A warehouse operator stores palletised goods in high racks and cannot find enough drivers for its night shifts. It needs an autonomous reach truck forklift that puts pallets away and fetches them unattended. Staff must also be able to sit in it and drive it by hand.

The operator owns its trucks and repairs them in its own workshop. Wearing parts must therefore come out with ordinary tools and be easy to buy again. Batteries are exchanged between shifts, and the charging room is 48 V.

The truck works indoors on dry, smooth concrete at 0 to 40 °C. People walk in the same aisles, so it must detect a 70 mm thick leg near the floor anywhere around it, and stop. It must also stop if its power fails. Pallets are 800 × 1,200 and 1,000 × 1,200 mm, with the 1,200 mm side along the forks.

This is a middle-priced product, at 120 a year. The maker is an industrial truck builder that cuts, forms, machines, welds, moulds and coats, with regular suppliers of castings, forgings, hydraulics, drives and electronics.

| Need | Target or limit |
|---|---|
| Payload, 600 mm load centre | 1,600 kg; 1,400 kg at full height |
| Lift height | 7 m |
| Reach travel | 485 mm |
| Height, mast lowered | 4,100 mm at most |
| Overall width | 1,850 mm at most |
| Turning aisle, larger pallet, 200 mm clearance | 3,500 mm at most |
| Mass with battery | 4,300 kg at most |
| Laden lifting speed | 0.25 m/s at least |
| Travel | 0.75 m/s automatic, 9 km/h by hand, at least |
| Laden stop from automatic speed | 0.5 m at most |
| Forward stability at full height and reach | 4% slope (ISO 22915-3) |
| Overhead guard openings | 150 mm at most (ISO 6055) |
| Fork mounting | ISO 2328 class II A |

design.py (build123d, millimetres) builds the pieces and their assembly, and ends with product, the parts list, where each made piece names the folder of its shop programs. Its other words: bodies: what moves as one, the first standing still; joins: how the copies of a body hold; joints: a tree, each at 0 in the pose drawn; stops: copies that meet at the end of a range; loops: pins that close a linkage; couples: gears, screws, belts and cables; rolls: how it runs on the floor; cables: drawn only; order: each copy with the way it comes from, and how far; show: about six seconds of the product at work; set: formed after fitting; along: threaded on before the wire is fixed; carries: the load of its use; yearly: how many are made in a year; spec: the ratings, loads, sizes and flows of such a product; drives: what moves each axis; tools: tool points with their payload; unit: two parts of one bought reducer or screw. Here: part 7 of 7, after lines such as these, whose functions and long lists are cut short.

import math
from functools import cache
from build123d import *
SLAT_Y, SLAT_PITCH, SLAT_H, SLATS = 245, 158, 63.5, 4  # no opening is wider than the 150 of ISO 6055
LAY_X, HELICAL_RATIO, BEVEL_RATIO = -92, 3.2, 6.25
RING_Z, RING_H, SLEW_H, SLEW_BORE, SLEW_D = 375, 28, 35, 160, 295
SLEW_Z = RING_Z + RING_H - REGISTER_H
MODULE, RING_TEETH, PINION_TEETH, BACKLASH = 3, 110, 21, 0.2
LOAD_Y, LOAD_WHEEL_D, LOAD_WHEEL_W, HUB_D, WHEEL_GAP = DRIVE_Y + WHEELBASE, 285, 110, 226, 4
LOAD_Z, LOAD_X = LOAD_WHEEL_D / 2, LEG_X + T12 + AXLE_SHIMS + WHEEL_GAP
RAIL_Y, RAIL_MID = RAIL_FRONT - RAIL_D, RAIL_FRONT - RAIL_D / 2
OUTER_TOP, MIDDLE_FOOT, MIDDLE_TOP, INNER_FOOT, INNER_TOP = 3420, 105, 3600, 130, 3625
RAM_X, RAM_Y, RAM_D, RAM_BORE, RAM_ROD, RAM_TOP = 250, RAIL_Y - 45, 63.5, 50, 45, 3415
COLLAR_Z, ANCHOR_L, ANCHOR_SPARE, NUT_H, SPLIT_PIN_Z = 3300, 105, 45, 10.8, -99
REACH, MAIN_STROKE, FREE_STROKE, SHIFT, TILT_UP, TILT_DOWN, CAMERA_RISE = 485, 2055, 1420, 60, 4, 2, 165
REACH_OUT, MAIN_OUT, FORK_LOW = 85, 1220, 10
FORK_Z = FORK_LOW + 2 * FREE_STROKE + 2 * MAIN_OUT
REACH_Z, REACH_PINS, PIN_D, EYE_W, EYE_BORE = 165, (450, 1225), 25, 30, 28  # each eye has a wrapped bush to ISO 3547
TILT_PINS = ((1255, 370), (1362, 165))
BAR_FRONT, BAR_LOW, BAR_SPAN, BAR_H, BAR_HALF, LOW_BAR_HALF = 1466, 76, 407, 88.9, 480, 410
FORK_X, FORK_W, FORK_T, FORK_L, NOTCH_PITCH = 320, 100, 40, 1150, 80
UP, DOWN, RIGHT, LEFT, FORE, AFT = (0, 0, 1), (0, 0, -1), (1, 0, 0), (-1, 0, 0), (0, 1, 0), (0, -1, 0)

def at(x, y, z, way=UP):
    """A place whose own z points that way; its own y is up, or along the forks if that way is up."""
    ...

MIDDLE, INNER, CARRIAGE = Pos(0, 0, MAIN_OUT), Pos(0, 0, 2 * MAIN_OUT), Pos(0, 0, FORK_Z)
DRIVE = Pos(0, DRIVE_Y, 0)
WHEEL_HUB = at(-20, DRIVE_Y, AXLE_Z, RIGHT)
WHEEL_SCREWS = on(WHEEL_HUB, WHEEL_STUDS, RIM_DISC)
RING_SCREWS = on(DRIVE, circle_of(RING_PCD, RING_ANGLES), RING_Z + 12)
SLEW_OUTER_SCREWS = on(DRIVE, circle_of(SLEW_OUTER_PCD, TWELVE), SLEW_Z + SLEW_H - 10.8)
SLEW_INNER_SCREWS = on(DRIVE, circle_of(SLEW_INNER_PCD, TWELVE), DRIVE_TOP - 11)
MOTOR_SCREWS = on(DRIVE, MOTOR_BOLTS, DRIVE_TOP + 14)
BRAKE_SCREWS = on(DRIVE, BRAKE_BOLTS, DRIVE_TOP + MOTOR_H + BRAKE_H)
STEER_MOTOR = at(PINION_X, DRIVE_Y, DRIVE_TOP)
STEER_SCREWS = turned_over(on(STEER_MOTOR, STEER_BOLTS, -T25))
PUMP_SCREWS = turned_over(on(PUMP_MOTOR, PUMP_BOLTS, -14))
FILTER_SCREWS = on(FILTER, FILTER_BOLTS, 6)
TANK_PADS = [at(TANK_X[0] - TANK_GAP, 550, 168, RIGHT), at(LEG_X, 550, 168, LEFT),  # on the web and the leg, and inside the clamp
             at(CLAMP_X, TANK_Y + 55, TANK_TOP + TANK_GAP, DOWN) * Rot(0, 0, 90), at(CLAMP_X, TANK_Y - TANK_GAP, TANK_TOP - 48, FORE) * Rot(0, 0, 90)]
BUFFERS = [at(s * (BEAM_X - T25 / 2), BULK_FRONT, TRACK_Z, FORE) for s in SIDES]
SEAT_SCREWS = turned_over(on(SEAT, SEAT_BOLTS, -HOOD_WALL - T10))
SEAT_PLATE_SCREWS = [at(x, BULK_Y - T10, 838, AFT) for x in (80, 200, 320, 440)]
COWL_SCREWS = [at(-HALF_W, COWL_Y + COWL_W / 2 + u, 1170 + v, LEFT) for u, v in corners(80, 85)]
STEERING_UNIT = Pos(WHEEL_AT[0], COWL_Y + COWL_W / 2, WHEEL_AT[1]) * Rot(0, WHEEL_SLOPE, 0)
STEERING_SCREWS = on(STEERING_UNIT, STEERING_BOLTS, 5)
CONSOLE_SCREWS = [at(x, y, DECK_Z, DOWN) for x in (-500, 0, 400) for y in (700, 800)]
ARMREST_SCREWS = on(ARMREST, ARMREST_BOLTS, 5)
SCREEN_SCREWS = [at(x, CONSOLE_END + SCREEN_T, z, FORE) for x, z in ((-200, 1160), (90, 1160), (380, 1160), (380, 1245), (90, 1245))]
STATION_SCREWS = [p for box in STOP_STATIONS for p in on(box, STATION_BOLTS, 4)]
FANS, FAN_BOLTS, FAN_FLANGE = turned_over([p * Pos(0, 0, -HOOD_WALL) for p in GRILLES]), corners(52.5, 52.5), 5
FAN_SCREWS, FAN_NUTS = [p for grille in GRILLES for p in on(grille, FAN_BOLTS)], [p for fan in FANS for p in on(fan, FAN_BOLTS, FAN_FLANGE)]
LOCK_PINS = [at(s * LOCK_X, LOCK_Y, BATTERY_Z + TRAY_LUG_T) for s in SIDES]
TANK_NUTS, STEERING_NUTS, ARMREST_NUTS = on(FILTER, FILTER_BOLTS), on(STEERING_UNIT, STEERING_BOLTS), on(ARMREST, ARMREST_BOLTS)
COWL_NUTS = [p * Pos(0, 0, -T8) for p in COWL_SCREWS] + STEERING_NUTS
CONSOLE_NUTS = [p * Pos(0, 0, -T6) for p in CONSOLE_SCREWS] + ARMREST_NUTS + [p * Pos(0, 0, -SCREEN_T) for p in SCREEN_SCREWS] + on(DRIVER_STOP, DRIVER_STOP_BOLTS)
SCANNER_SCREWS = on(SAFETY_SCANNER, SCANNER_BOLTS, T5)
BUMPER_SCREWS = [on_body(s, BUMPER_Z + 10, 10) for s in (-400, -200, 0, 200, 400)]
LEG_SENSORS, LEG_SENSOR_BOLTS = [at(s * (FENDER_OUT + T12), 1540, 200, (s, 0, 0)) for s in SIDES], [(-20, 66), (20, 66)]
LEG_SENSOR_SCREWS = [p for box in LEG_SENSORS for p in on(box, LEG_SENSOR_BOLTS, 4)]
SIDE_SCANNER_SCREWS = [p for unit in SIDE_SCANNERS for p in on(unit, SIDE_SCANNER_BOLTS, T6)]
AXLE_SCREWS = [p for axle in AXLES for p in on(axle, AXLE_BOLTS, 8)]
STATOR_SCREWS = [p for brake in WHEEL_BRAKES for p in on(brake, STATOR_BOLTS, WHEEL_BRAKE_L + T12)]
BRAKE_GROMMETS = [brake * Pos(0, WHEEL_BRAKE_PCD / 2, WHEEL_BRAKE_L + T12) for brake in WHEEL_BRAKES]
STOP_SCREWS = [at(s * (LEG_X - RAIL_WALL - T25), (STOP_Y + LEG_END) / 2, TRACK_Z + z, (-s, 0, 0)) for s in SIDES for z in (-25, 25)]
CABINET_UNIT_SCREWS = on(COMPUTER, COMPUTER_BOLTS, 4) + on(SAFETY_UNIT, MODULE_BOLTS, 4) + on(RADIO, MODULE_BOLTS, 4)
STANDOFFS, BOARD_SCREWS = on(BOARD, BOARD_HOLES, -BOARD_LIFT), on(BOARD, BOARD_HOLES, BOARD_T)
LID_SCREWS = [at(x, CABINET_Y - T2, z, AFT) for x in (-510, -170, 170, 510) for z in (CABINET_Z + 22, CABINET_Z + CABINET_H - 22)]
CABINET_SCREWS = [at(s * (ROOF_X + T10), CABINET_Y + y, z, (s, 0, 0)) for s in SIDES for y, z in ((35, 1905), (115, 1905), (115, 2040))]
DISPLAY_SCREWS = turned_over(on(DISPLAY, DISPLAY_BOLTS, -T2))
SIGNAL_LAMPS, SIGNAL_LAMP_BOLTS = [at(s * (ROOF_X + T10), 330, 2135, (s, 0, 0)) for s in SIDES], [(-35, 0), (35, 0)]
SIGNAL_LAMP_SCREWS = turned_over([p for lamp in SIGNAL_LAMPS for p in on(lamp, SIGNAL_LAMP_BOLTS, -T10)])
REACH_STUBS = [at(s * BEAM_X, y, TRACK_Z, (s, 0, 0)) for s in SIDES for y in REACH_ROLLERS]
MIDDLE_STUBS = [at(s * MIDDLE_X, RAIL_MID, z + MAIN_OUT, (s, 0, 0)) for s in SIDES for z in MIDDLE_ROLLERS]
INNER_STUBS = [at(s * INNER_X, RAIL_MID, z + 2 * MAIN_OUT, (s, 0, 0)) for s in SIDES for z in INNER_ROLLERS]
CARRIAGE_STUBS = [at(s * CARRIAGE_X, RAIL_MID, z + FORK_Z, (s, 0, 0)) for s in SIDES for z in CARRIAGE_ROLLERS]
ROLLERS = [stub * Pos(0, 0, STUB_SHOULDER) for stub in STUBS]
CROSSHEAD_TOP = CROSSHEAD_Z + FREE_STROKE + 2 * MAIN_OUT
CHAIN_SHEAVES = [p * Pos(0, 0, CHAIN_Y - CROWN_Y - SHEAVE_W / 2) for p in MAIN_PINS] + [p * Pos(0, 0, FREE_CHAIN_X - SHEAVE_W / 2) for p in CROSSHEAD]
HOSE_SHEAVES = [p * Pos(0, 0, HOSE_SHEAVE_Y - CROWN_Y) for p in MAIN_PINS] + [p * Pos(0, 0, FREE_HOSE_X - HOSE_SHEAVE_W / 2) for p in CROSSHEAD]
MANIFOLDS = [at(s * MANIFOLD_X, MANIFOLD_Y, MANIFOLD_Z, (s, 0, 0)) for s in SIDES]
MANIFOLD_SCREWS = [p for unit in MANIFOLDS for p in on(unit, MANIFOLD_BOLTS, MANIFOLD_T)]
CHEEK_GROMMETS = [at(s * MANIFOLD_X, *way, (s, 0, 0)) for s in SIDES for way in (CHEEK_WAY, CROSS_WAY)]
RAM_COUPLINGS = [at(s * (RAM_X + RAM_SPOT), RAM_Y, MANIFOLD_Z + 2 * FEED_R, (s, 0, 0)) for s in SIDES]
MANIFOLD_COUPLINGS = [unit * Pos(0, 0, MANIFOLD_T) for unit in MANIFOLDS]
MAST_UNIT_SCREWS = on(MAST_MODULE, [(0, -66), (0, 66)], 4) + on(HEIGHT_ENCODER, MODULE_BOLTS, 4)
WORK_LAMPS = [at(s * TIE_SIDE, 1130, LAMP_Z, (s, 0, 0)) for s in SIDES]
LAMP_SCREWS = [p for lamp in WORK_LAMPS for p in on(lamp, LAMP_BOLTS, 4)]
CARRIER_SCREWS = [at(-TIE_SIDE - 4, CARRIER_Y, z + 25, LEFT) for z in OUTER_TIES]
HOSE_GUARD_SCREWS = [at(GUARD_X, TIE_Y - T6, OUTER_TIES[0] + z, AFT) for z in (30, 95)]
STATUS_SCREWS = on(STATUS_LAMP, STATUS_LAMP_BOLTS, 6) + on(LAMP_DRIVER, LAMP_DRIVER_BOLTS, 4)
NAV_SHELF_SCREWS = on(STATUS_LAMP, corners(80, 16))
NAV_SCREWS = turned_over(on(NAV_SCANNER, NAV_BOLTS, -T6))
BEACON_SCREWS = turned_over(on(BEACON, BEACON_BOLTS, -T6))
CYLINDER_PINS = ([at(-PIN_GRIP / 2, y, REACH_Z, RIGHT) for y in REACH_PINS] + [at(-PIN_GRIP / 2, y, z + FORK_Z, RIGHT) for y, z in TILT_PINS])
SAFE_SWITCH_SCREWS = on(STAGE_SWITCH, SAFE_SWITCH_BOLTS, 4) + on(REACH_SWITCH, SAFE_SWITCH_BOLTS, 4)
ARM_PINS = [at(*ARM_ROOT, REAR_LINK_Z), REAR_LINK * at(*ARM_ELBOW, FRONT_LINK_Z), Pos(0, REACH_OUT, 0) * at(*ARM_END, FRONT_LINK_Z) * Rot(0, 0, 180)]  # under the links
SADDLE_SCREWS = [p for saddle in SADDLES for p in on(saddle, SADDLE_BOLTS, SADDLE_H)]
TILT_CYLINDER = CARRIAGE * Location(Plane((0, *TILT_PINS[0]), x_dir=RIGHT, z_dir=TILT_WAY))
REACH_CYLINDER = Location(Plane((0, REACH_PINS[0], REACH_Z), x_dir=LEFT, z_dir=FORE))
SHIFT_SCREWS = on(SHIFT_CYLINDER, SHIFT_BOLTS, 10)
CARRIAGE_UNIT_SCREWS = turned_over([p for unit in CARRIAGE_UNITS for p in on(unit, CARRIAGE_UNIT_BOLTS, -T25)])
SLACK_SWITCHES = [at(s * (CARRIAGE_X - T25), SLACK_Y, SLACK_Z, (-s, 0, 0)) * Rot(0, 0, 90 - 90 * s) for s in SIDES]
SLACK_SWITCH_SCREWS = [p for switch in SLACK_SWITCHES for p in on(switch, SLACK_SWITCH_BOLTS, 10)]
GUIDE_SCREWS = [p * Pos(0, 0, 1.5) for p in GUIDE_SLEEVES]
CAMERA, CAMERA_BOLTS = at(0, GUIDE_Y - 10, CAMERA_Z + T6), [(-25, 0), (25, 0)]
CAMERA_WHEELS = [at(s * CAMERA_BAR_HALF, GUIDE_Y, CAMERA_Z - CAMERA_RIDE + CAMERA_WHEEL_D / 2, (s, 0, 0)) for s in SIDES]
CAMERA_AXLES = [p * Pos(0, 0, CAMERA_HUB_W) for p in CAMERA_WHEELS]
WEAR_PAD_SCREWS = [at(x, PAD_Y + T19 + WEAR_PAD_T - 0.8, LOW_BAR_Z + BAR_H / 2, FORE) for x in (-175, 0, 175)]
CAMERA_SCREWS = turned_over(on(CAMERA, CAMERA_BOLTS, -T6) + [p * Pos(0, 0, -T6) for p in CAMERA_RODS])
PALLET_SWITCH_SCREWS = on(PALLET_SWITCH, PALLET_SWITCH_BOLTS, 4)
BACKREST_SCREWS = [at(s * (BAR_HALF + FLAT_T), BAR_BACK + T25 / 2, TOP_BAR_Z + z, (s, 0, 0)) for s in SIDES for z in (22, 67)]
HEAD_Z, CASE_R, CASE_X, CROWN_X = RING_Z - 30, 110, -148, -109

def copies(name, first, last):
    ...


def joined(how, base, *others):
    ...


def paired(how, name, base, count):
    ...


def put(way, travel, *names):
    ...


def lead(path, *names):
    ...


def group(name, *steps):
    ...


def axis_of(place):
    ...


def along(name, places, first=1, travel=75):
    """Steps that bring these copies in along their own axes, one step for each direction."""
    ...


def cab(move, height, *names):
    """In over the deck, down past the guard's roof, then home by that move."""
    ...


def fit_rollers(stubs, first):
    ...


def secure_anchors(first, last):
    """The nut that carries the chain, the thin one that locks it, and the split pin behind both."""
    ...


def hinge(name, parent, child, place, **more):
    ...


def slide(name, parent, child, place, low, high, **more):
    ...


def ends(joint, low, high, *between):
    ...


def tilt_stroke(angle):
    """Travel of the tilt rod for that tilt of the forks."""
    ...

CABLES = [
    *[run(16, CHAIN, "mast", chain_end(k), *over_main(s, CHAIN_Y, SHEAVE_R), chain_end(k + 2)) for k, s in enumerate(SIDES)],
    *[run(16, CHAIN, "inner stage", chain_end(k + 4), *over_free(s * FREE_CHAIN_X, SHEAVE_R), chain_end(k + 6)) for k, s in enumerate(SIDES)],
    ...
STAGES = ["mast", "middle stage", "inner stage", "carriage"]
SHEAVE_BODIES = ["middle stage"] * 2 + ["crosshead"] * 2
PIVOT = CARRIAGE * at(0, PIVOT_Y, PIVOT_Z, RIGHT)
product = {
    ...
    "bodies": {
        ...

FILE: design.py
        "camera slide": ["Camera rod-1", "Camera rod-2", "Camera bar-1", "Pallet camera-1", *copies("Camera screw", 1, 4), "Rod collar-1", "Rod collar-2",
            "Collar screw-1", "Collar screw-2", "Rod washer-1", "Rod washer-2", "Rod screw-1", "Rod screw-2", *copies("Camera wheel hub", 1, 2), *copies("Camera wheel screw", 1, 2)],
        **{f"camera wheel {k}": [f"Camera wheel-{k}"] for k in (1, 2)},
        **{f"chain sheave {k}": [f"Chain sheave-{k}", f"Sheave bush-{k}"] for k in range(1, 5)},
        **{f"hose sheave {k}": [f"Hose sheave-{k}"] for k in range(1, 5)},
        **{f"roller {k}": [f"Roller-{k}"] for k in range(1, 17)},
    },
    "joins": [
        # MIG fillet and butt welds; each weldment is painted before its units go in
        # chassis
        *joined("weld", "Belly plate-1", "Bulkhead-1", "Skirt-1", "Leg-1", "Leg-2", "Drive web-1", "Drive web-2", *copies("Floor post", 1, 4), "Reach lug-1", "Reach lug-2", "Pump stand-1", "Pump stand-2"), *joined("weld", "Pump shelf-1", "Pump stand-1", "Pump stand-2"),
        *joined("weld", "Bulkhead-1", "Leg-1", "Leg-2", "Drive web-1", "Drive web-2", "Reach track-1", "Reach track-2", "Right wall-1", "Left wall-1", "Battery bed-1", "Deck-1"),
        *joined("weld", "Leg-1", "Leg cap-1", "Reach track-1", "Leg end-1", "Right wall-1", "Battery bed-1"),
        *joined("weld", "Leg-2", "Leg cap-2", "Reach track-2", "Leg end-2", "Left wall-1", "Battery bed-1"),
        *joined("weld", "Leg end-1", "Wheel cheek-1", "Wheel cheek-3", "Right fender-1"), *joined("weld", "Right fender-1", "Inner cheek-1", "Outer cheek-1"),
        *joined("weld", "Leg end-2", "Wheel cheek-2", "Wheel cheek-4", "Left fender-1"), *joined("weld", "Left fender-1", "Inner cheek-2", "Outer cheek-2"),
        ["Wheel cheek-3", "Reach track-1", "weld"], ["Wheel cheek-4", "Reach track-2", "weld"], *paired("weld", "Side rail", "Outer cheek", 2),
        *paired("weld", "Track bearer", "Reach track", 2), *paired("weld", "Track bearer", "Leg", 2),
        *joined("weld", "Skirt-1", "Right wall-1", "Left wall-1", "Side rail-1", "Side rail-2"),
        *joined("weld", "Right wall-1", "Left wall-1", "Right post-1", "Hip panel-1", "Deck-1", "Scanner hood-1"),
        *joined("weld", "Left wall-1", "Left post-1", "Deck-1", "Scanner hood-1"),
        *joined("weld", "Scanner hood-1", "Scanner roof-1"), *paired("weld", "Scanner arm", "Outer cheek", 2),
        *joined("weld", "Counterweight-1", "Belly plate-1", "Counterweight-2"), *joined("weld", "Deck-1", "Battery keeper-1", "Battery keeper-2"),
        *joined("weld", "Right post-1", "Hip panel-1", "Roof beam-1", "Roof side-1"),
        *joined("weld", "Left post-1", "Roof beam-1", "Roof side-2"),
        *joined("weld", "Roof side-1", *copies("Roof slat", 1, SLATS)), *joined("weld", "Roof side-2", *copies("Roof slat", 1, SLATS)),
        *joined("weld", "Cabinet-1", "Cabinet end-1", "Cabinet end-2"),
        # mast stages
        *joined("weld", "Foot plate-1", "Side beam-1", "Side beam-2", "Cross beam-1", "Mast cheek-1", "Mast cheek-2", "Outer rail-1", "Outer rail-2", "Mast lug-1", "Mast lug-2", "Beam gusset-1", "Beam gusset-2"),
        *paired("weld", "Beam gusset", "Side beam", 2), *paired("weld", "Beam gusset", "Mast cheek", 2), *paired("weld", "Draw lug", "Side beam", 2),
        *joined("weld", "Cross beam-1", "Side beam-1", "Side beam-2", "Mast cheek-1", "Mast cheek-2"),
        *[join for name in ("Mast cheek", "Side beam", "Beam gusset") for join in paired("weld", "Box lid", name, 2)], *joined("weld", "Cross beam-1", "Box lid-1", "Box lid-2"),
        ["Arm lug-1", "Bulkhead-1", "weld"], ["Arm lug-2", "Rear link-1", "weld"], ["Arm lug-3", "Cross beam-1", "weld"],
        *joined("weld", "Outer rail-1", "Mast cheek-1", "Outer tie-1", "Top tie-1", "Ram collar-1"),
        *joined("weld", "Outer rail-2", "Mast cheek-2", "Outer tie-1", "Top tie-1", "Ram collar-2"),
        *joined("weld", "Top tie-1", "Ram collar-1", "Ram collar-2"),
        *joined("weld", "Scanner shelf-1", "Scanner hoop-1"),
        *joined("weld", "Middle foot-1", "Middle rail-1", "Middle rail-2"), *joined("weld", "Middle tie-1", "Ram seat-1", "Ram seat-2"),
        *paired("weld", "Ram seat", "Middle rail", 2), *paired("weld", "Sheave lug", "Ram seat", 2),
        *joined("weld", "Middle brace-1", "Middle rail-1", "Middle rail-2"), *joined("weld", "Middle tie-1", "Hose keeper-1", "Hose keeper-2"), *paired("weld", "Hose keeper", "Sheave lug", 2),
        *joined("weld", "Crosshead sleeve-1", "Crosshead keeper-1"),
        *joined("weld", "Inner rail-1", "Lower tie-1", "Upper tie-1", "Inner cap-1", "Cylinder bracket-1"),
        *joined("weld", "Inner rail-2", "Lower tie-1", "Upper tie-1", "Inner cap-1", "Cylinder bracket-2"),
        *[[f"Roller stub-{k + 1}", f"{('Side beam', 'Middle rail', 'Inner rail', 'Carriage plate')[k // 4]}-{k % 4 // 2 + 1}", "weld"] for k in range(16)],
        # carriage, cradle, fork frame, backrest
        *joined("weld", "Carriage plate-1", "Carriage foot-1", "Carriage shelf-1", "Carriage back-1"),
        *joined("weld", "Carriage plate-2", "Carriage foot-1", "Carriage shelf-1", "Carriage back-1"),
        *joined("weld", "Carriage shelf-1", "Upper tilt lug-1", "Upper tilt lug-2"),
        *joined("weld", "Pad plate-1", "Cradle arm-1", "Cradle arm-2", "Lower tilt lug-1", "Lower tilt lug-2"),
        *joined("weld", "Upper bar-1", "Fork plate-1", "Frame end-1", "Frame end-2"), *joined("weld", "Lower bar-1", "Fork plate-1", "Frame end-1", "Frame end-2"),
        *joined("weld", "Backrest hoop-1", "Backrest rail-1", "Backrest prong-1", *copies("Backrest bar", 1, 4)), *joined("weld", "Backrest rail-1", *copies("Backrest bar", 1, 4)),
        # fits; screws in the drive unit, the wheels, the hose arm, the mast and the carriage go in with medium threadlocker
        *paired("press", "Load tyre", "Wheel hub", 2),  # the band is sold 0.4 under the hub, and is drawn stretched onto it
        *joined("press", "Wheel hub-1", "Wheel bearing outer-1", "Wheel bearing outer-2"), *joined("press", "Wheel hub-2", "Wheel bearing outer-3", "Wheel bearing outer-4"),
        *paired("press", "Roller inner ring", "Roller stub", 16), *paired("press", "Side pad", "Roller stub", 16),
        *paired("press", "Sheave bush", "Chain sheave", 4), *paired("press", "Pivot bush", "Cradle arm", 2), *paired("press", "Arm bush", "Arm lug", 3),
        *[[f"Eye bush-{k}", f"{name}-1", "press"] for k, name in enumerate(("Reach barrel", "Reach rod", "Tilt barrel", "Tilt rod"), 1)],
        # the pins are a tap fit in their reamed or bored lugs, and are held by head and circlip
        ["Cylinder pin-1", "Reach lug-2", "press"], ["Cylinder pin-2", "Mast lug-2", "press"], ["Cylinder pin-3", "Upper tilt lug-2", "press"], ["Cylinder pin-4", "Lower tilt lug-2", "press"],
        *joined("press", "Middle tie-1", "Sheave pin-1", "Sheave pin-2"),
        *paired("snap", "Cap grommet", "Leg cap", 2), *paired("snap", "End grommet", "Leg end", 2), *joined("snap", "Bulkhead-1", "Slot grommet-1", "Switch grommet-1", "Lead grommet-1"),
        *paired("snap", "Brake grommet", "Wheel cheek", 2), *joined("snap", "Mast cheek-1", *copies("Cheek grommet", 1, 2)), *joined("snap", "Mast cheek-2", *copies("Cheek grommet", 3, 4)),
        *joined("snap", "Cross beam-1", "Beam grommet-1"), *joined("snap", "Battery bed-1", "Battery pin-1", "Battery pin-2"),
        *joined("snap", "Tank-1", "Filler cap-1", "Tank outlet-1"),
        *joined("crimp", "Tank-1", *copies("Rivet nut", 1, 3)), *joined("crimp", "Steering cowl-1", *copies("Rivet nut", 4, 10)), *joined("crimp", "Console-1", *copies("Rivet nut", 11, 25)),  # each is upset behind the wall
        *paired("snap", "Roller clip", "Roller stub", 16), *paired("snap", "Pin clip", "Cylinder pin", 4), *paired("snap", "Sheave clip", "Sheave pin", 2),
        *joined("snap", "Crosshead-1", "Sheave clip-3", "Sheave clip-4"),
        *joined("glue", "Floor plate-1", "Floor mat-1"), ["Tank pad-1", "Drive web-2", "glue"], ["Tank pad-2", "Leg-1", "glue"], *joined("glue", "Tank clamp-1", "Tank pad-3", "Tank pad-4"),
    ],
    "joints": [
        hinge("steering", "chassis", "steered unit", DRIVE * Pos(0, 0, SLEW_Z)),
        hinge("steering pinion", "chassis", "steering pinion", STEER_MOTOR),
        hinge("traction", "steered unit", "drive wheel", WHEEL_HUB),
        hinge("lay shaft", "steered unit", "lay shaft", DRIVE * Pos(LAY_X, 0, HEAD_Z)),
        hinge("traction rotor", "steered unit", "traction rotor", DRIVE * Pos(0, 0, RING_Z)),
        hinge("right wheel", "chassis", "right wheel", at(LOAD_X, LOAD_Y, LOAD_Z, RIGHT)),
        hinge("left wheel", "chassis", "left wheel", at(-LOAD_X, LOAD_Y, LOAD_Z, RIGHT)),
        hinge("hand wheel", "chassis", "hand wheel", STEERING_UNIT, holds_by=["Steering sensor-1", "Steering wheel-1"]),
        slide("reach", "chassis", "mast", at(0, REACH_PINS[1], REACH_Z, FORE), -REACH_OUT, REACH - REACH_OUT),
        hinge("reach barrel", "chassis", "reach barrel", CYLINDER_PINS[0]),
        slide("reach rod", "reach barrel", "reach rod", REACH_CYLINDER, -REACH_OUT, REACH - REACH_OUT),
        hinge("arm root", "chassis", "rear link", ARM_PINS[0]),
        hinge("arm elbow", "rear link", "front link", ARM_PINS[1]),
        slide("main lift", "mast", "middle stage", at(0, RAIL_MID, OUTER_TOP), -MAIN_OUT, MAIN_STROKE - MAIN_OUT),
        slide("inner stage", "middle stage", "inner stage", at(0, RAIL_MID, MIDDLE_TOP), -MAIN_OUT, MAIN_STROKE - MAIN_OUT),
        slide("free lift", "inner stage", "crosshead", at(0, RAM_Y, CROSSHEAD_TOP), -FREE_STROKE, 0),
        slide("carriage", "inner stage", "carriage", at(0, RAIL_MID, FORK_Z), -2 * FREE_STROKE, 0),
        hinge("tilt", "carriage", "cradle", PIVOT, range=[-TILT_DOWN, TILT_UP]),
        hinge("tilt barrel", "carriage", "tilt barrel", CYLINDER_PINS[2]),
        slide("tilt rod", "tilt barrel", "tilt rod", TILT_CYLINDER, tilt_stroke(-TILT_DOWN), tilt_stroke(TILT_UP)),
        slide("side shift", "cradle", "fork frame", PIVOT, -SHIFT, SHIFT),
        slide("camera", "cradle", "camera slide", CARRIAGE * CAMERA, 0, CAMERA_RISE, holds_by="load"),  # the floor lifts it as the forks come down; when they lie on the floor it has 27 to spare
        *[hinge(f"camera wheel {k + 1}", "camera slide", f"camera wheel {k + 1}", CARRIAGE * p) for k, p in enumerate(CAMERA_WHEELS)],
        *[hinge(f"chain sheave {k + 1}", SHEAVE_BODIES[k], f"chain sheave {k + 1}", p) for k, p in enumerate(CHAIN_SHEAVES)],
        *[hinge(f"hose sheave {k + 1}", SHEAVE_BODIES[k], f"hose sheave {k + 1}", p) for k, p in enumerate(HOSE_SHEAVES)],
        *[hinge(f"roller {k + 1}", STAGES[k // 4], f"roller {k + 1}", p) for k, p in enumerate(ROLLERS)],
    ],
    "loops": [
        {"between": ["reach rod", "mast"], "at": [0, REACH_PINS[1], REACH_Z], "axis": RIGHT},
        {"between": ["front link", "mast"], "at": list(ARM_PINS[2].position), "axis": UP},
        {"between": ["tilt rod", "cradle"], "at": [0, TILT_PINS[1][0], TILT_PINS[1][1] + FORK_Z], "axis": RIGHT},
    ],
    "couples": [
        {"follows": "steering pinion", "drive": "steering", "ratio": -RING_TEETH / PINION_TEETH, "between": ["Pinion-1", "Ring gear-1"]},
        {"follows": "lay shaft", "drive": "traction", "ratio": BEVEL_RATIO, "between": ["Gearbox lay shaft-1", "Gearbox output-1"], "unit": True},
        {"follows": "traction rotor", "drive": "lay shaft", "ratio": -HELICAL_RATIO, "between": ["Gearbox input-1", "Gearbox lay shaft-1"], "unit": True},
        {"follows": "inner stage", "drive": "main lift", "ratio": 1, "cable": True},  # the main chains
        {"follows": "carriage", "drive": "free lift", "ratio": 2, "cable": True},  # the free-lift chains
    ],
    "stops": [
        *ends("reach", -REACH_OUT, REACH - REACH_OUT, "Reach rod-1", "Reach barrel-1"),
        *ends("main lift", -MAIN_OUT, MAIN_STROKE - MAIN_OUT, "Ram rod-1", "Ram barrel-1"),
        *ends("free lift", -FREE_STROKE, 0, "Free-lift rod-1", "Free-lift barrel-1"),
        *ends("side shift", -SHIFT, SHIFT, "Shift rod-1", "Shift barrel-1"),
        {"joint": "camera", "at": 0, "between": ["Rod washer-1", "Rod guide-1"]},
        {"joint": "camera", "at": CAMERA_RISE, "between": ["Rod collar-1", "Rod guide-1"]},
    ],
    "drives": [
        # traction: 18.5 and 47 N m through 20:1 at 95%; its brake and those of the load wheels drag with 21% of the laden weight
        {"joint": "traction", "by": ["Traction stator-1", "Traction rotor-1"], "with": "steering", "rated": 350, "peak": 890, "speed": 990, "brake": True},
        {"joint": "steering", "by": ["Steering motor-1", "Steering output-1"], "rated": 380, "peak": 600, "speed": 75},
        # cylinders: rated at 170 bar, peak at the relief's 190; they have no brake, but shut valves hold them
        {"joint": "reach", "by": ["Reach barrel-1", "Reach rod-1"], "rated": 21300, "peak": 23800, "speed": 150, "brake": True},  # on the rod side
        {"joint": "main lift", "by": ["Ram barrel-1", "Ram rod-1"], "rated": 54000, "peak": 60400, "speed": 140, "brake": True},  # both rams together
        {"joint": "free lift", "by": ["Free-lift barrel-1", "Free-lift rod-1"], "rated": 54000, "peak": 60400, "speed": 140, "brake": True},  # both, on the rams' valve
        {"joint": "tilt", "by": ["Tilt barrel-1", "Tilt rod-1"], "rated": 14600, "peak": 16400, "speed": 2, "brake": True},  # on a 277 mm arm
        {"joint": "side shift", "by": ["Shift barrel-1", "Shift rod-1"], "rated": 13000, "peak": 14500, "speed": 60, "brake": True},  # on the rod side
    ],
    "tools": [{"on": "Fork-1", "at": [0, BAR_FRONT + FORK_T + 600, FORK_Z + FORK_T], "payload_kg": 1600}],  # shared by both forks
    "rolls": {"along": FORE, "wheels": [["traction", "Drive tyre-1"], ["right wheel", "Load tyre-1"], ["left wheel", "Load tyre-2"]], "driven_by": "traction"},
    "cables": CABLES,
    "order": [
        # chassis weldment
        put(UP, 50, "Belly plate-1"), put(FORE, 50, "Bulkhead-1"), put(UP, 400, "Drive web-1", "Drive web-2", "Reach lug-1", "Reach lug-2"),
        put(UP, 400, *copies("Floor post", 1, 4), "Pump stand-1", "Pump stand-2"), put(UP, 100, "Pump shelf-1"),
        put(UP, 400, "Counterweight-1"), put(UP, 400, "Counterweight-2"), put(FORE, 50, "Arm lug-1"),
        group("right leg", put(UP, 50, "Leg-1"), put(AFT, 50, "Leg cap-1"), put(FORE, 50, "Leg end-1"), put(FORE, 50, "Wheel cheek-1", "Wheel cheek-3"), put(LEFT, 80, "Track bearer-1"), put(LEFT, 80, "Reach track-1"),
              put(UP, 100, "Right fender-1"), put(UP, 100, "Inner cheek-1"), put(RIGHT, 50, "Outer cheek-1"), put(DOWN, 50, "Scanner arm-1")),
        group("left leg", put(UP, 50, "Leg-2"), put(AFT, 50, "Leg cap-2"), put(FORE, 50, "Leg end-2"), put(FORE, 50, "Wheel cheek-2", "Wheel cheek-4"), put(RIGHT, 80, "Track bearer-2"), put(RIGHT, 80, "Reach track-2"),
              put(UP, 100, "Left fender-1"), put(UP, 100, "Inner cheek-2"), put(LEFT, 50, "Outer cheek-2"), put(DOWN, 50, "Scanner arm-2")),
        put(RIGHT, 200, "@right leg"), put(LEFT, 200, "@left leg"), put(AFT, 500, "Skirt-1"), put(UP, 900, "Battery bed-1"),
        put(UP, 900, "Right wall-1"), put(UP, 900, "Left wall-1"), group("deck", put(UP, 50, "Deck-1"), put(DOWN, 50, "Battery keeper-1", "Battery keeper-2")), put(UP, 250, "@deck"),
        put(RIGHT, 100, "Side rail-1"), put(LEFT, 100, "Side rail-2"),
        put(UP, 800, "Right post-1", "Left post-1"), put(AFT, 100, "Hip panel-1"), put(UP, 150, "Roof beam-1"), put(UP, 400, "Roof side-1", "Roof side-2"), put(UP, 100, *copies("Roof slat", 1, SLATS)),
        put(AFT, 100, "Scanner hood-1"), put(UP, 50, "Scanner roof-1"),
        put(AFT, 20, "Cap grommet-1", "Cap grommet-2"), put(FORE, 40, "End grommet-1", "End grommet-2"), put(AFT, 30, "Slot grommet-1", "Switch grommet-1", "Lead grommet-1"),
        put(DOWN, 60, "Reach switch-1"), *along("Safe switch screw", SAFE_SWITCH_SCREWS[2:], 3), put(UP, 30, "Arm bush-1"),
        # load wheels
        *[step for k, s in ((1, 1), (2, -1)) for step in (
            group(f"load wheel {k}", put(UP, 50, f"Wheel hub-{k}"), put((s, 0, 0), 130, f"Load tyre-{k}"), put((-s, 0, 0), 50, f"Wheel bearing outer-{2 * k - 1}", f"Wheel bearing inner-{2 * k - 1}"),
                  put((s, 0, 0), 120, f"Bearing sleeve-{k}"), put((s, 0, 0), 50, f"Wheel bearing outer-{2 * k}", f"Wheel bearing inner-{2 * k}"),
                  put((-s, 0, 0), 20, f"Wheel spacer-{2 * k - 1}"), put((s, 0, 0), 20, f"Wheel spacer-{2 * k}"), put((-s, 0, 0), 20, f"Axle shims-{k}"),
                  put((s, 0, 0), 60, f"Wheel brake stator-{k}", f"Wheel brake rotor-{k}"), put((-s, 0, 0), 90, *copies("Brake rotor screw", 4 * k - 3, 4 * k))),
            put(FORE, 350, f"@load wheel {k}"), put((s, 0, 0), 260, f"Axle-{k}"))],
        *along("Axle screw", AXLE_SCREWS), *along("Brake stator screw", STATOR_SCREWS, travel=30), *along("Brake grommet", BRAKE_GROMMETS, travel=30), *along("Buffer", BUFFERS),
        # motor bay
        group("reach cylinder", put(UP, 50, "Reach barrel-1", "Reach rod-1"), put(RIGHT, 50, "Eye bush-1", "Eye bush-2")),
        put(FORE, 800, "@reach cylinder"), cab((-90, 0, 0), 1300, "Cylinder pin-1"), cab((20, 0, 0), 1300, "Pin clip-1"),

        group("tank", put(UP, 50, "Tank-1"), *along("Rivet nut", TANK_NUTS, travel=30), put(AFT, 30, "Tank outlet-1"), put(UP, 440, "Return filter-1", "Filler cap-1"), *along("Filter screw", FILTER_SCREWS)),
        group("tank clamp", put(UP, 50, "Tank clamp-1"), *along("Tank pad", TANK_PADS[2:], 3, 20)),
        cab((20, 0, 0), 1220, "Tank pad-1"), cab((-20, 0, 0), 1220, "Tank pad-2"), cab(None, 1220, "@tank"), cab(None, 820, "@tank clamp"), cab((0, -30, 0), 800, "Clamp screw-1", "Clamp screw-2"),
        cab(None, 1250, "Horn-1", "Junction box-1"), cab((0, -80, 0), 1250, *copies("Bulkhead screw", 1, 4)),
        cab(None, 1100, "Valve block-1", "Steering driver-1", "Converter-1"), cab((0, -100, 0), 1100, *copies("Valve screw", 1, 4), *copies("Bulkhead screw", 5, 8)),
        cab(None, 900, "Heat plate-1", "Contactor-1", "Fuse-1"), cab(None, 900, "Inverter-1", "Inverter-2"), cab((0, -90, 0), 900, *copies("Inverter screw", 1, 8), *copies("Bulkhead screw", 9, 12)),
        cab(None, 500, "Battery plug-1"), cab((0, -50, 0), 500, "Bulkhead screw-13", "Bulkhead screw-14"), cab(None, 1000, *copies("Rubber mount", 1, 4)),
        group("pump", put(UP, 50, "Pump motor-1"), put(DOWN, 50, "Gear pump-1"), *along("Pump screw", PUMP_SCREWS)),
        cab(None, 1060, "@pump"), cab(None, 1000, *copies("Mount screw", 1, 4)),
        group("wheel drive", put(UP, 50, "Gearbox housing-1", "Gearbox input-1", "Gearbox lay shaft-1", "Gearbox output-1"), put(RIGHT, 250, "Drive rim-1", "Drive tyre-1"),
              *along("Wheel screw", WHEEL_SCREWS), put(UP, 80, "Ring gear-1"), *along("Ring screw", RING_SCREWS), put(UP, 30, "Index screw-1"),
              put(UP, 80, "Slewing inner ring-1", "Slewing outer ring-1"), *along("Outer ring screw", SLEW_OUTER_SCREWS), put(UP, 30, "Bearing spacer-1")),
        group("drive unit", put(UP, 50, "Drive plate-1"), put(UP, 120, "Steering motor-1", "Steering output-1"), *along("Steering motor screw", STEER_SCREWS),
              put(RIGHT, 30, "Key-1"), put(DOWN, 50, "Pinion-1"), put(DOWN, 20, "End washer-1"), put(DOWN, 40, "Pinion screw-1"),
              put(DOWN, 120, "@wheel drive"), *along("Inner ring screw", SLEW_INNER_SCREWS), put(UP, 90, "Index switch-1"),
              put(UP, 120, "Traction stator-1", "Traction shield-1", "Traction rotor-1"), *along("Motor screw", MOTOR_SCREWS),  # the greased splines slide in under the motor's weight
              put(UP, 60, "Brake body-1", "Brake disc-1"), *along("Brake screw", BRAKE_SCREWS, travel=90)),
        cab(None, 1200, "@drive unit"), cab(None, 1000, *copies("Drive plate screw", 1, 8)),
        # cab
        cab(None, 900, "Floor plate-1"), cab(None, 900, *copies("Floor screw", 1, 4)), cab(None, 900, "Floor mat-1"), cab(None, 900, "Pedal-1", "Pedal-2"), cab(None, 900, *copies("Pedal screw", 1, 4)),
        cab(None, 820, "Kick panel-1"), cab((0, -30, 0), 820, *copies("Kick panel screw", 1, 3)),
        group("hood", put(UP, 50, "Motor hood-1"), *along("Fan", FANS), *along("Fan screw", FAN_SCREWS), *along("Fan nut", FAN_NUTS, travel=12)),
        group("seat", put(UP, 50, "Seat plate-1"), put(UP, 350, "@hood"), put(UP, 50, "Seat base-1", "Seat cushion-1", "Seat back-1"), *along("Seat screw", SEAT_SCREWS)),
        lead([(0, 0, 90), (-110, 0, 0), (0, 0, 530), (0, 1400, 0)], "@seat"), *along("Seat plate screw", SEAT_PLATE_SCREWS, travel=30),
        group("steering", put(UP, 50, "Steering cowl-1"), *along("Rivet nut", COWL_NUTS, 4, 30), put(axis_of(STEERING_UNIT), 50, "Steering sensor-1", "Steering wheel-1"), *along("Steering unit screw", STEERING_SCREWS, travel=22)),
        put(UP, 320, "@steering"), *along("Cowl screw", COWL_SCREWS),
        group("console", put(UP, 50, "Console-1"), *along("Rivet nut", CONSOLE_NUTS, 11, 30)),
        put(UP, 220, "@console"), *along("Console screw", CONSOLE_SCREWS), put(UP, 50, "Armrest-1"), *along("Armrest screw", ARMREST_SCREWS),
        put(UP, 50, "Driver stop box-1", "Driver stop button-1"), put(UP, 50, "Driver stop screw-1", "Driver stop screw-2"), *along("Signal lamp", SIGNAL_LAMPS), *along("Signal lamp screw", SIGNAL_LAMP_SCREWS),
        put(FORE, 50, "Mast screen-1"), *along("Screen screw", SCREEN_SCREWS),
        put(RIGHT, 50, "Stop station-1", "Stop button-1", "Push buttons-1"), put(LEFT, 50, "Stop station-2", "Stop button-2", "Push buttons-2"), *along("Station screw", STATION_SCREWS),
        lead([(0, 0, 100), (0, 900, 0)], "Slide strip-1", "Slide strip-2"), lead([(0, 0, 100), (0, 900, 0)], *copies("Strip screw", 1, 8)),
        lead([(0, REACH, 0), (0, 0, 1200)], "Battery tray-1", "Battery cells-1"), *along("Battery pin", LOCK_PINS),
        # guidance on the body
        group("lid", put(UP, 50, "Cabinet lid-1"), put(AFT, 30, "Display-1"), *along("Display screw", DISPLAY_SCREWS)),
        group("cabinet", put(UP, 50, "Cabinet-1"), put(RIGHT, 30, "Cabinet end-1"), put(LEFT, 30, "Cabinet end-2"), put(AFT, 180, "Computer-1", "Safety controller-1", "Radio-1", *copies("Standoff", 1, 4)),
              *along("Cabinet unit screw", CABINET_UNIT_SCREWS), put(UP, 30, "Antenna-1"), lead([(0, 0, -50), (0, -180, 0)], "Antenna nut-1"), put(AFT, 180, "Interface board-1"), *along("Board screw", BOARD_SCREWS), put(AFT, 50, "@lid"), *along("Lid screw", LID_SCREWS)),
        put(FORE, 200, "@cabinet"), *along("Cabinet screw", CABINET_SCREWS),
        lead([(0, 0, -130), (0, -100, 0)], "Safety scanner-1"), *along("Scanner screw", SCANNER_SCREWS), put(AFT, 100, "Bumper-1"), *along("Bumper screw", BUMPER_SCREWS),
        *along("Leg sensor", LEG_SENSORS), *along("Leg sensor screw", LEG_SENSOR_SCREWS),
        lead([(0, 0, -60), (0, 150, 0)], "Side scanner-1", "Side scanner-2"), *along("Side scanner screw", SIDE_SCANNER_SCREWS),
        # the chain anchors that are set by their nuts
        *[group(f"anchor {k}", put(UP, 50, f"Chain anchor-{k}"), put(DOWN, ANCHOR_L, f"Jam nut-{n}")) for n, k in enumerate((1, 2, 7, 8), 1)],
        # every channel is straightened after welding, painted with its tracks masked, and gauged along its length;
        # each roller takes the grade that leaves 0.5 to 1 at the tightest place, and each side pad is shimmed to 0.5 there
        # fork carriage
        group("carriage", put(UP, 50, "Carriage plate-1"), put(RIGHT, 50, "Roller stub-13", "Roller stub-14"), put(LEFT, 50, "Carriage shelf-1"), put(DOWN, 50, "Upper tilt lug-1", "Upper tilt lug-2"), put(AFT, 50, "Carriage back-1"),
              put(LEFT, 50, "Carriage plate-2"), put(LEFT, 50, "Roller stub-15", "Roller stub-16"), put(DOWN, 50, "Carriage foot-1"), *fit_rollers(CARRIAGE_STUBS, 13),
              put(UP, 70, "@anchor 7", "@anchor 8"), *secure_anchors(7, 8), put(FORE, 120, "Selector valve-1", "Carriage module-1"), *along("Carriage unit screw", CARRIAGE_UNIT_SCREWS),
              *along("Slack chain switch", SLACK_SWITCHES, travel=30), *along("Chain switch screw", SLACK_SWITCH_SCREWS, travel=30)),
        group("camera", put(UP, 50, "Camera bar-1"), put(UP, 50, "Camera rod-1", "Camera rod-2", "Pallet camera-1"), *along("Camera screw", CAMERA_SCREWS), put(UP, 250, "Rod collar-1", "Rod collar-2"), put(AFT, 20, "Collar screw-1", "Collar screw-2"),
              put(RIGHT, 30, "Camera wheel-1", "Camera wheel hub-1"), put(LEFT, 30, "Camera wheel-2", "Camera wheel hub-2"), *along("Camera wheel screw", CAMERA_AXLES)),
        group("tilt cylinder", put(UP, 50, "Tilt barrel-1", "Tilt rod-1"), put(RIGHT, 50, "Eye bush-3", "Eye bush-4")),
        group("cradle", put(UP, 50, "Pad plate-1"), put(AFT, 50, "Lower tilt lug-1", "Lower tilt lug-2"), put(UP, 200, "Cradle arm-1", "Cradle arm-2"), lead([(0, 5, 0), (0, 0, -120)], "Wear pad-1"), *along("Wear pad screw", WEAR_PAD_SCREWS),
              put(RIGHT, 400, "Shift barrel-1", "Shift rod-1"), *along("Shift cylinder screw", SHIFT_SCREWS),
              put(AFT, 120, "@tilt cylinder"), put(LEFT, 90, "Cylinder pin-4"), put(RIGHT, 20, "Pin clip-4"), put(AFT, 50, "Rod guide-1", "Rod guide-2"), put(AFT, 50, *copies("Guide sleeve", 1, 4)), *along("Guide screw", GUIDE_SCREWS),
              put(DOWN, 120, "@camera"), put(UP, 20, "Rod washer-1", "Rod washer-2"), put(UP, 30, "Rod screw-1", "Rod screw-2")),
        group("fork frame", put(UP, 50, "Fork plate-1"), put(AFT, 50, "Upper bar-1", "Lower bar-1"), put(AFT, 50, "Frame end-1", "Frame end-2"), lead([(0, 0, 30), (0, -200, 0)], "@cradle"),
              put(RIGHT, 60, "Shift rod screw-1"), put(FORE, 60, "Pallet switch-1"), *along("Pallet switch screw", PALLET_SWITCH_SCREWS)),
        # mast stages
        group("keeper", put(UP, 50, "Crosshead sleeve-1"), put(UP, 50, "Crosshead keeper-1")),
        group("inner stage", put(UP, 50, "Inner rail-1", "Inner rail-2"), put(AFT, 50, "Lower tie-1", "Upper tie-1", "Cylinder bracket-1", "Cylinder bracket-2"), put(UP, 50, "Inner cap-1"),
              *along("Roller stub", INNER_STUBS, 9), *fit_rollers(INNER_STUBS, 9), put(UP, 115, *copies("Chain anchor", 3, 6)), *secure_anchors(3, 6),
              put(UP, 3300, "Free-lift barrel-1", "Free-lift rod-1"), put(UP, 3300, "Free-lift barrel-2", "Free-lift rod-2"), put(DOWN, 60, "Cylinder screw-1", "Cylinder screw-2"),
              put(DOWN, 3600, "@carriage"), put(AFT, 150, "@keeper"), put(AFT, 200, "Hose sheave-3", "Hose sheave-4", "Crosshead spacer-1", "Crosshead spacer-2"),
              *[step for k, way in ((3, RIGHT), (4, LEFT)) for step in (group(f"sheave {k}", put(UP, 50, f"Chain sheave-{k}"), put(way, 50, f"Sheave bush-{k}")), put(AFT, 150, f"@sheave {k}"))],
              put(RIGHT, 420, "Crosshead-1"), put(RIGHT, 20, "Sheave clip-3"), put(LEFT, 20, "Sheave clip-4"), put(UP, 30, "Crosshead screw-1", "Crosshead screw-2"), put(AFT, 20, "Sleeve screw-1")),
        group("middle stage", put(UP, 50, "Middle foot-1"), put(UP, 50, "Middle rail-1", "Middle rail-2"), put(AFT, 150, "Ram seat-1", "Ram seat-2"), put(AFT, 50, "Middle tie-1", "Middle brace-1"), put(UP, 50, "Sheave lug-1", "Sheave lug-2"),
              put(UP, 80, "Hose keeper-1", "Hose keeper-2"),
              *along("Roller stub", MIDDLE_STUBS, 5), *fit_rollers(MIDDLE_STUBS, 5)),
        group("scanner", put(UP, 50, "Scanner shelf-1"), put(UP, 50, "Scanner hoop-1"), put(UP, 30, "Beacon-1"), *along("Beacon screw", BEACON_SCREWS, travel=30),
              put(AFT, 160, "Navigation scanner-1", "Scanner head-1"), *along("Navigation screw", NAV_SCREWS, travel=30)),
        group("mast", put(UP, 50, "Foot plate-1"), put(UP, 100, "Mast lug-1", "Mast lug-2", "Outer rail-1", "Outer rail-2"), put(AFT, 50, "Cross beam-1"), put(RIGHT, 50, "Mast cheek-1"), put(LEFT, 50, "Mast cheek-2"),
              put(UP, 150, "Beam gusset-1", "Beam gusset-2"), put(RIGHT, 50, "Side beam-1"), put(LEFT, 50, "Side beam-2"), put(UP, 100, "Box lid-1", "Box lid-2"),
              put(UP, 50, "Draw lug-1", "Draw lug-2"), put(AFT, 50, "Arm lug-3"), put(AFT, 100, "Ram collar-1", "Ram collar-2"), put(AFT, 320, "Outer tie-1", "Top tie-1"),
              *along("Roller stub", REACH_STUBS), *fit_rollers(REACH_STUBS, 1), put(UP, 100, "@anchor 1", "@anchor 2"), *secure_anchors(1, 2),
              put(UP, 30, "Arm bush-3"), put(AFT, 40, "Beam grommet-1"), *along("Cheek grommet", CHEEK_GROMMETS, travel=30), *along("Manifold", MANIFOLDS), *along("Manifold screw", MANIFOLD_SCREWS),
              put(UP, 50, "Height encoder-1", "Stage switch-1"), *along("Safe switch screw", SAFE_SWITCH_SCREWS[:2]), put(LEFT, 50, "Mast module-1", "Cable carrier-1"),
              *along("Mast unit screw", MAST_UNIT_SCREWS), *along("Carrier screw", CARRIER_SCREWS), put(AFT, 50, "Hose guard-1"), *along("Hose guard screw", HOSE_GUARD_SCREWS),
              put(UP, 3400, "Ram barrel-1", "Ram rod-1"), put(UP, 3400, "Ram barrel-2", "Ram rod-2"), put(DOWN, 60, "Ram foot screw-1", "Ram foot screw-2"),
              *along("Ram coupling", RAM_COUPLINGS), *along("Manifold coupling", MANIFOLD_COUPLINGS),
              put(UP, 3400, "@middle stage"), put(UP, 70, "Ram screw-1", "Ram screw-2"), put(UP, 2400, "@inner stage"), put(RIGHT, 200, "Hose sheave-1"), put(LEFT, 200, "Hose sheave-2"),
              *[step for k, way in ((1, RIGHT), (2, LEFT)) for step in (group(f"sheave {k}", put(UP, 50, f"Chain sheave-{k}"), put(FORE, 50, f"Sheave bush-{k}")), put(way, 200, f"@sheave {k}"))],
              put(AFT, 150, "Sheave pin-1", "Sheave pin-2"), put(FORE, 12, "Sheave clip-1", "Sheave clip-2"), put(AFT, 50, "@scanner"), *along("Shelf screw", NAV_SHELF_SCREWS, travel=30),
              *along("Work lamp", WORK_LAMPS), *along("Lamp screw", LAMP_SCREWS), put(AFT, 30, "Status lamp-1", "Lamp driver-1"), *along("Status screw", STATUS_SCREWS, travel=30)),
        group("hose arm", put(UP, 50, "Rear link-1"), put(DOWN, 30, "Arm lug-2"), put(UP, 30, "Arm bush-2"), put(UP, 30, "Front link-1"), put(DOWN, 40, "Arm sleeve-2"), put(DOWN, 50, "Arm screw-2"),
              put(UP, 30, *copies("Hose saddle", 1, 5)), *along("Saddle screw", SADDLE_SCREWS)),
        lead([(0, 0, 5), (0, 500, 0)], "@hose arm"), put(DOWN, 40, "Arm sleeve-1"), put(DOWN, 50, "Arm screw-1"),
        put(FORE, 1200, "@mast"), put(LEFT, 90, "Cylinder pin-2"), put(RIGHT, 20, "Pin clip-2"), put(FORE, 60, "Reach stop-1", "Reach stop-2"), *along("Stop screw", STOP_SCREWS),
        put(DOWN, 40, "Arm sleeve-3"), put(DOWN, 50, "Arm screw-3"),
        # fork frame, forks, backrest
        put(FORE, 250, "@fork frame"), put(RIGHT, 70, "Pivot bush-1"), put(LEFT, 70, "Pivot bush-2"), put(UP, 20, *copies("Grease nipple", 1, 4)), put(RIGHT, 850, "Shift shaft-1"),
        put(RIGHT, 30, "Shaft cap-1"), put(LEFT, 30, "Shaft cap-2"), put(RIGHT, 50, "Shaft screw-1"), put(LEFT, 50, "Shaft screw-2"),
        put(LEFT, 76, "Cylinder pin-3"), put(RIGHT, 20, "Pin clip-3"), put(RIGHT, 250, "Fork-1", "Tip sensor-1"), put(LEFT, 250, "Fork-2", "Tip sensor-2"), put(UP, 60, "Latch pin-1", "Latch pin-2"),
        group("backrest", put(UP, 50, "Backrest hoop-1"), put(FORE, 80, "Backrest rail-1"), put(FORE, 80, *copies("Backrest bar", 1, 4)), put(LEFT, 30, "Backrest prong-1")),
        put(FORE, 100, "@backrest"), *along("Backrest screw", BACKREST_SCREWS),
    ],
    "show": [
        {"move": {"main lift": 500, "side shift": 40}, "seconds": 1.2},
        {"move": {"reach": REACH - REACH_OUT, "tilt": TILT_UP}, "seconds": 1},
        {"move": {"main lift": 430, "tilt": 0}, "seconds": 0.5},
        {"move": {"reach": -REACH_OUT, "side shift": 0}, "seconds": 0.9},
        {"move": {"main lift": -MAIN_OUT}, "seconds": 1.3},
        {"move": {"free lift": 150 - FREE_STROKE}, "seconds": 1.2},
        {"move": {"traction": 360}, "seconds": 1},
        {"move": {"steering": 90, "hand wheel": 360}, "seconds": 0.8},
    ],
    "carries": [{"on": ["Fork-1", "Fork-2"], "newtons": 15700}, {"on": ["Seat cushion-1"], "newtons": 1000}],
    "spec": {"grams": 3500000, "volts": 48},
}
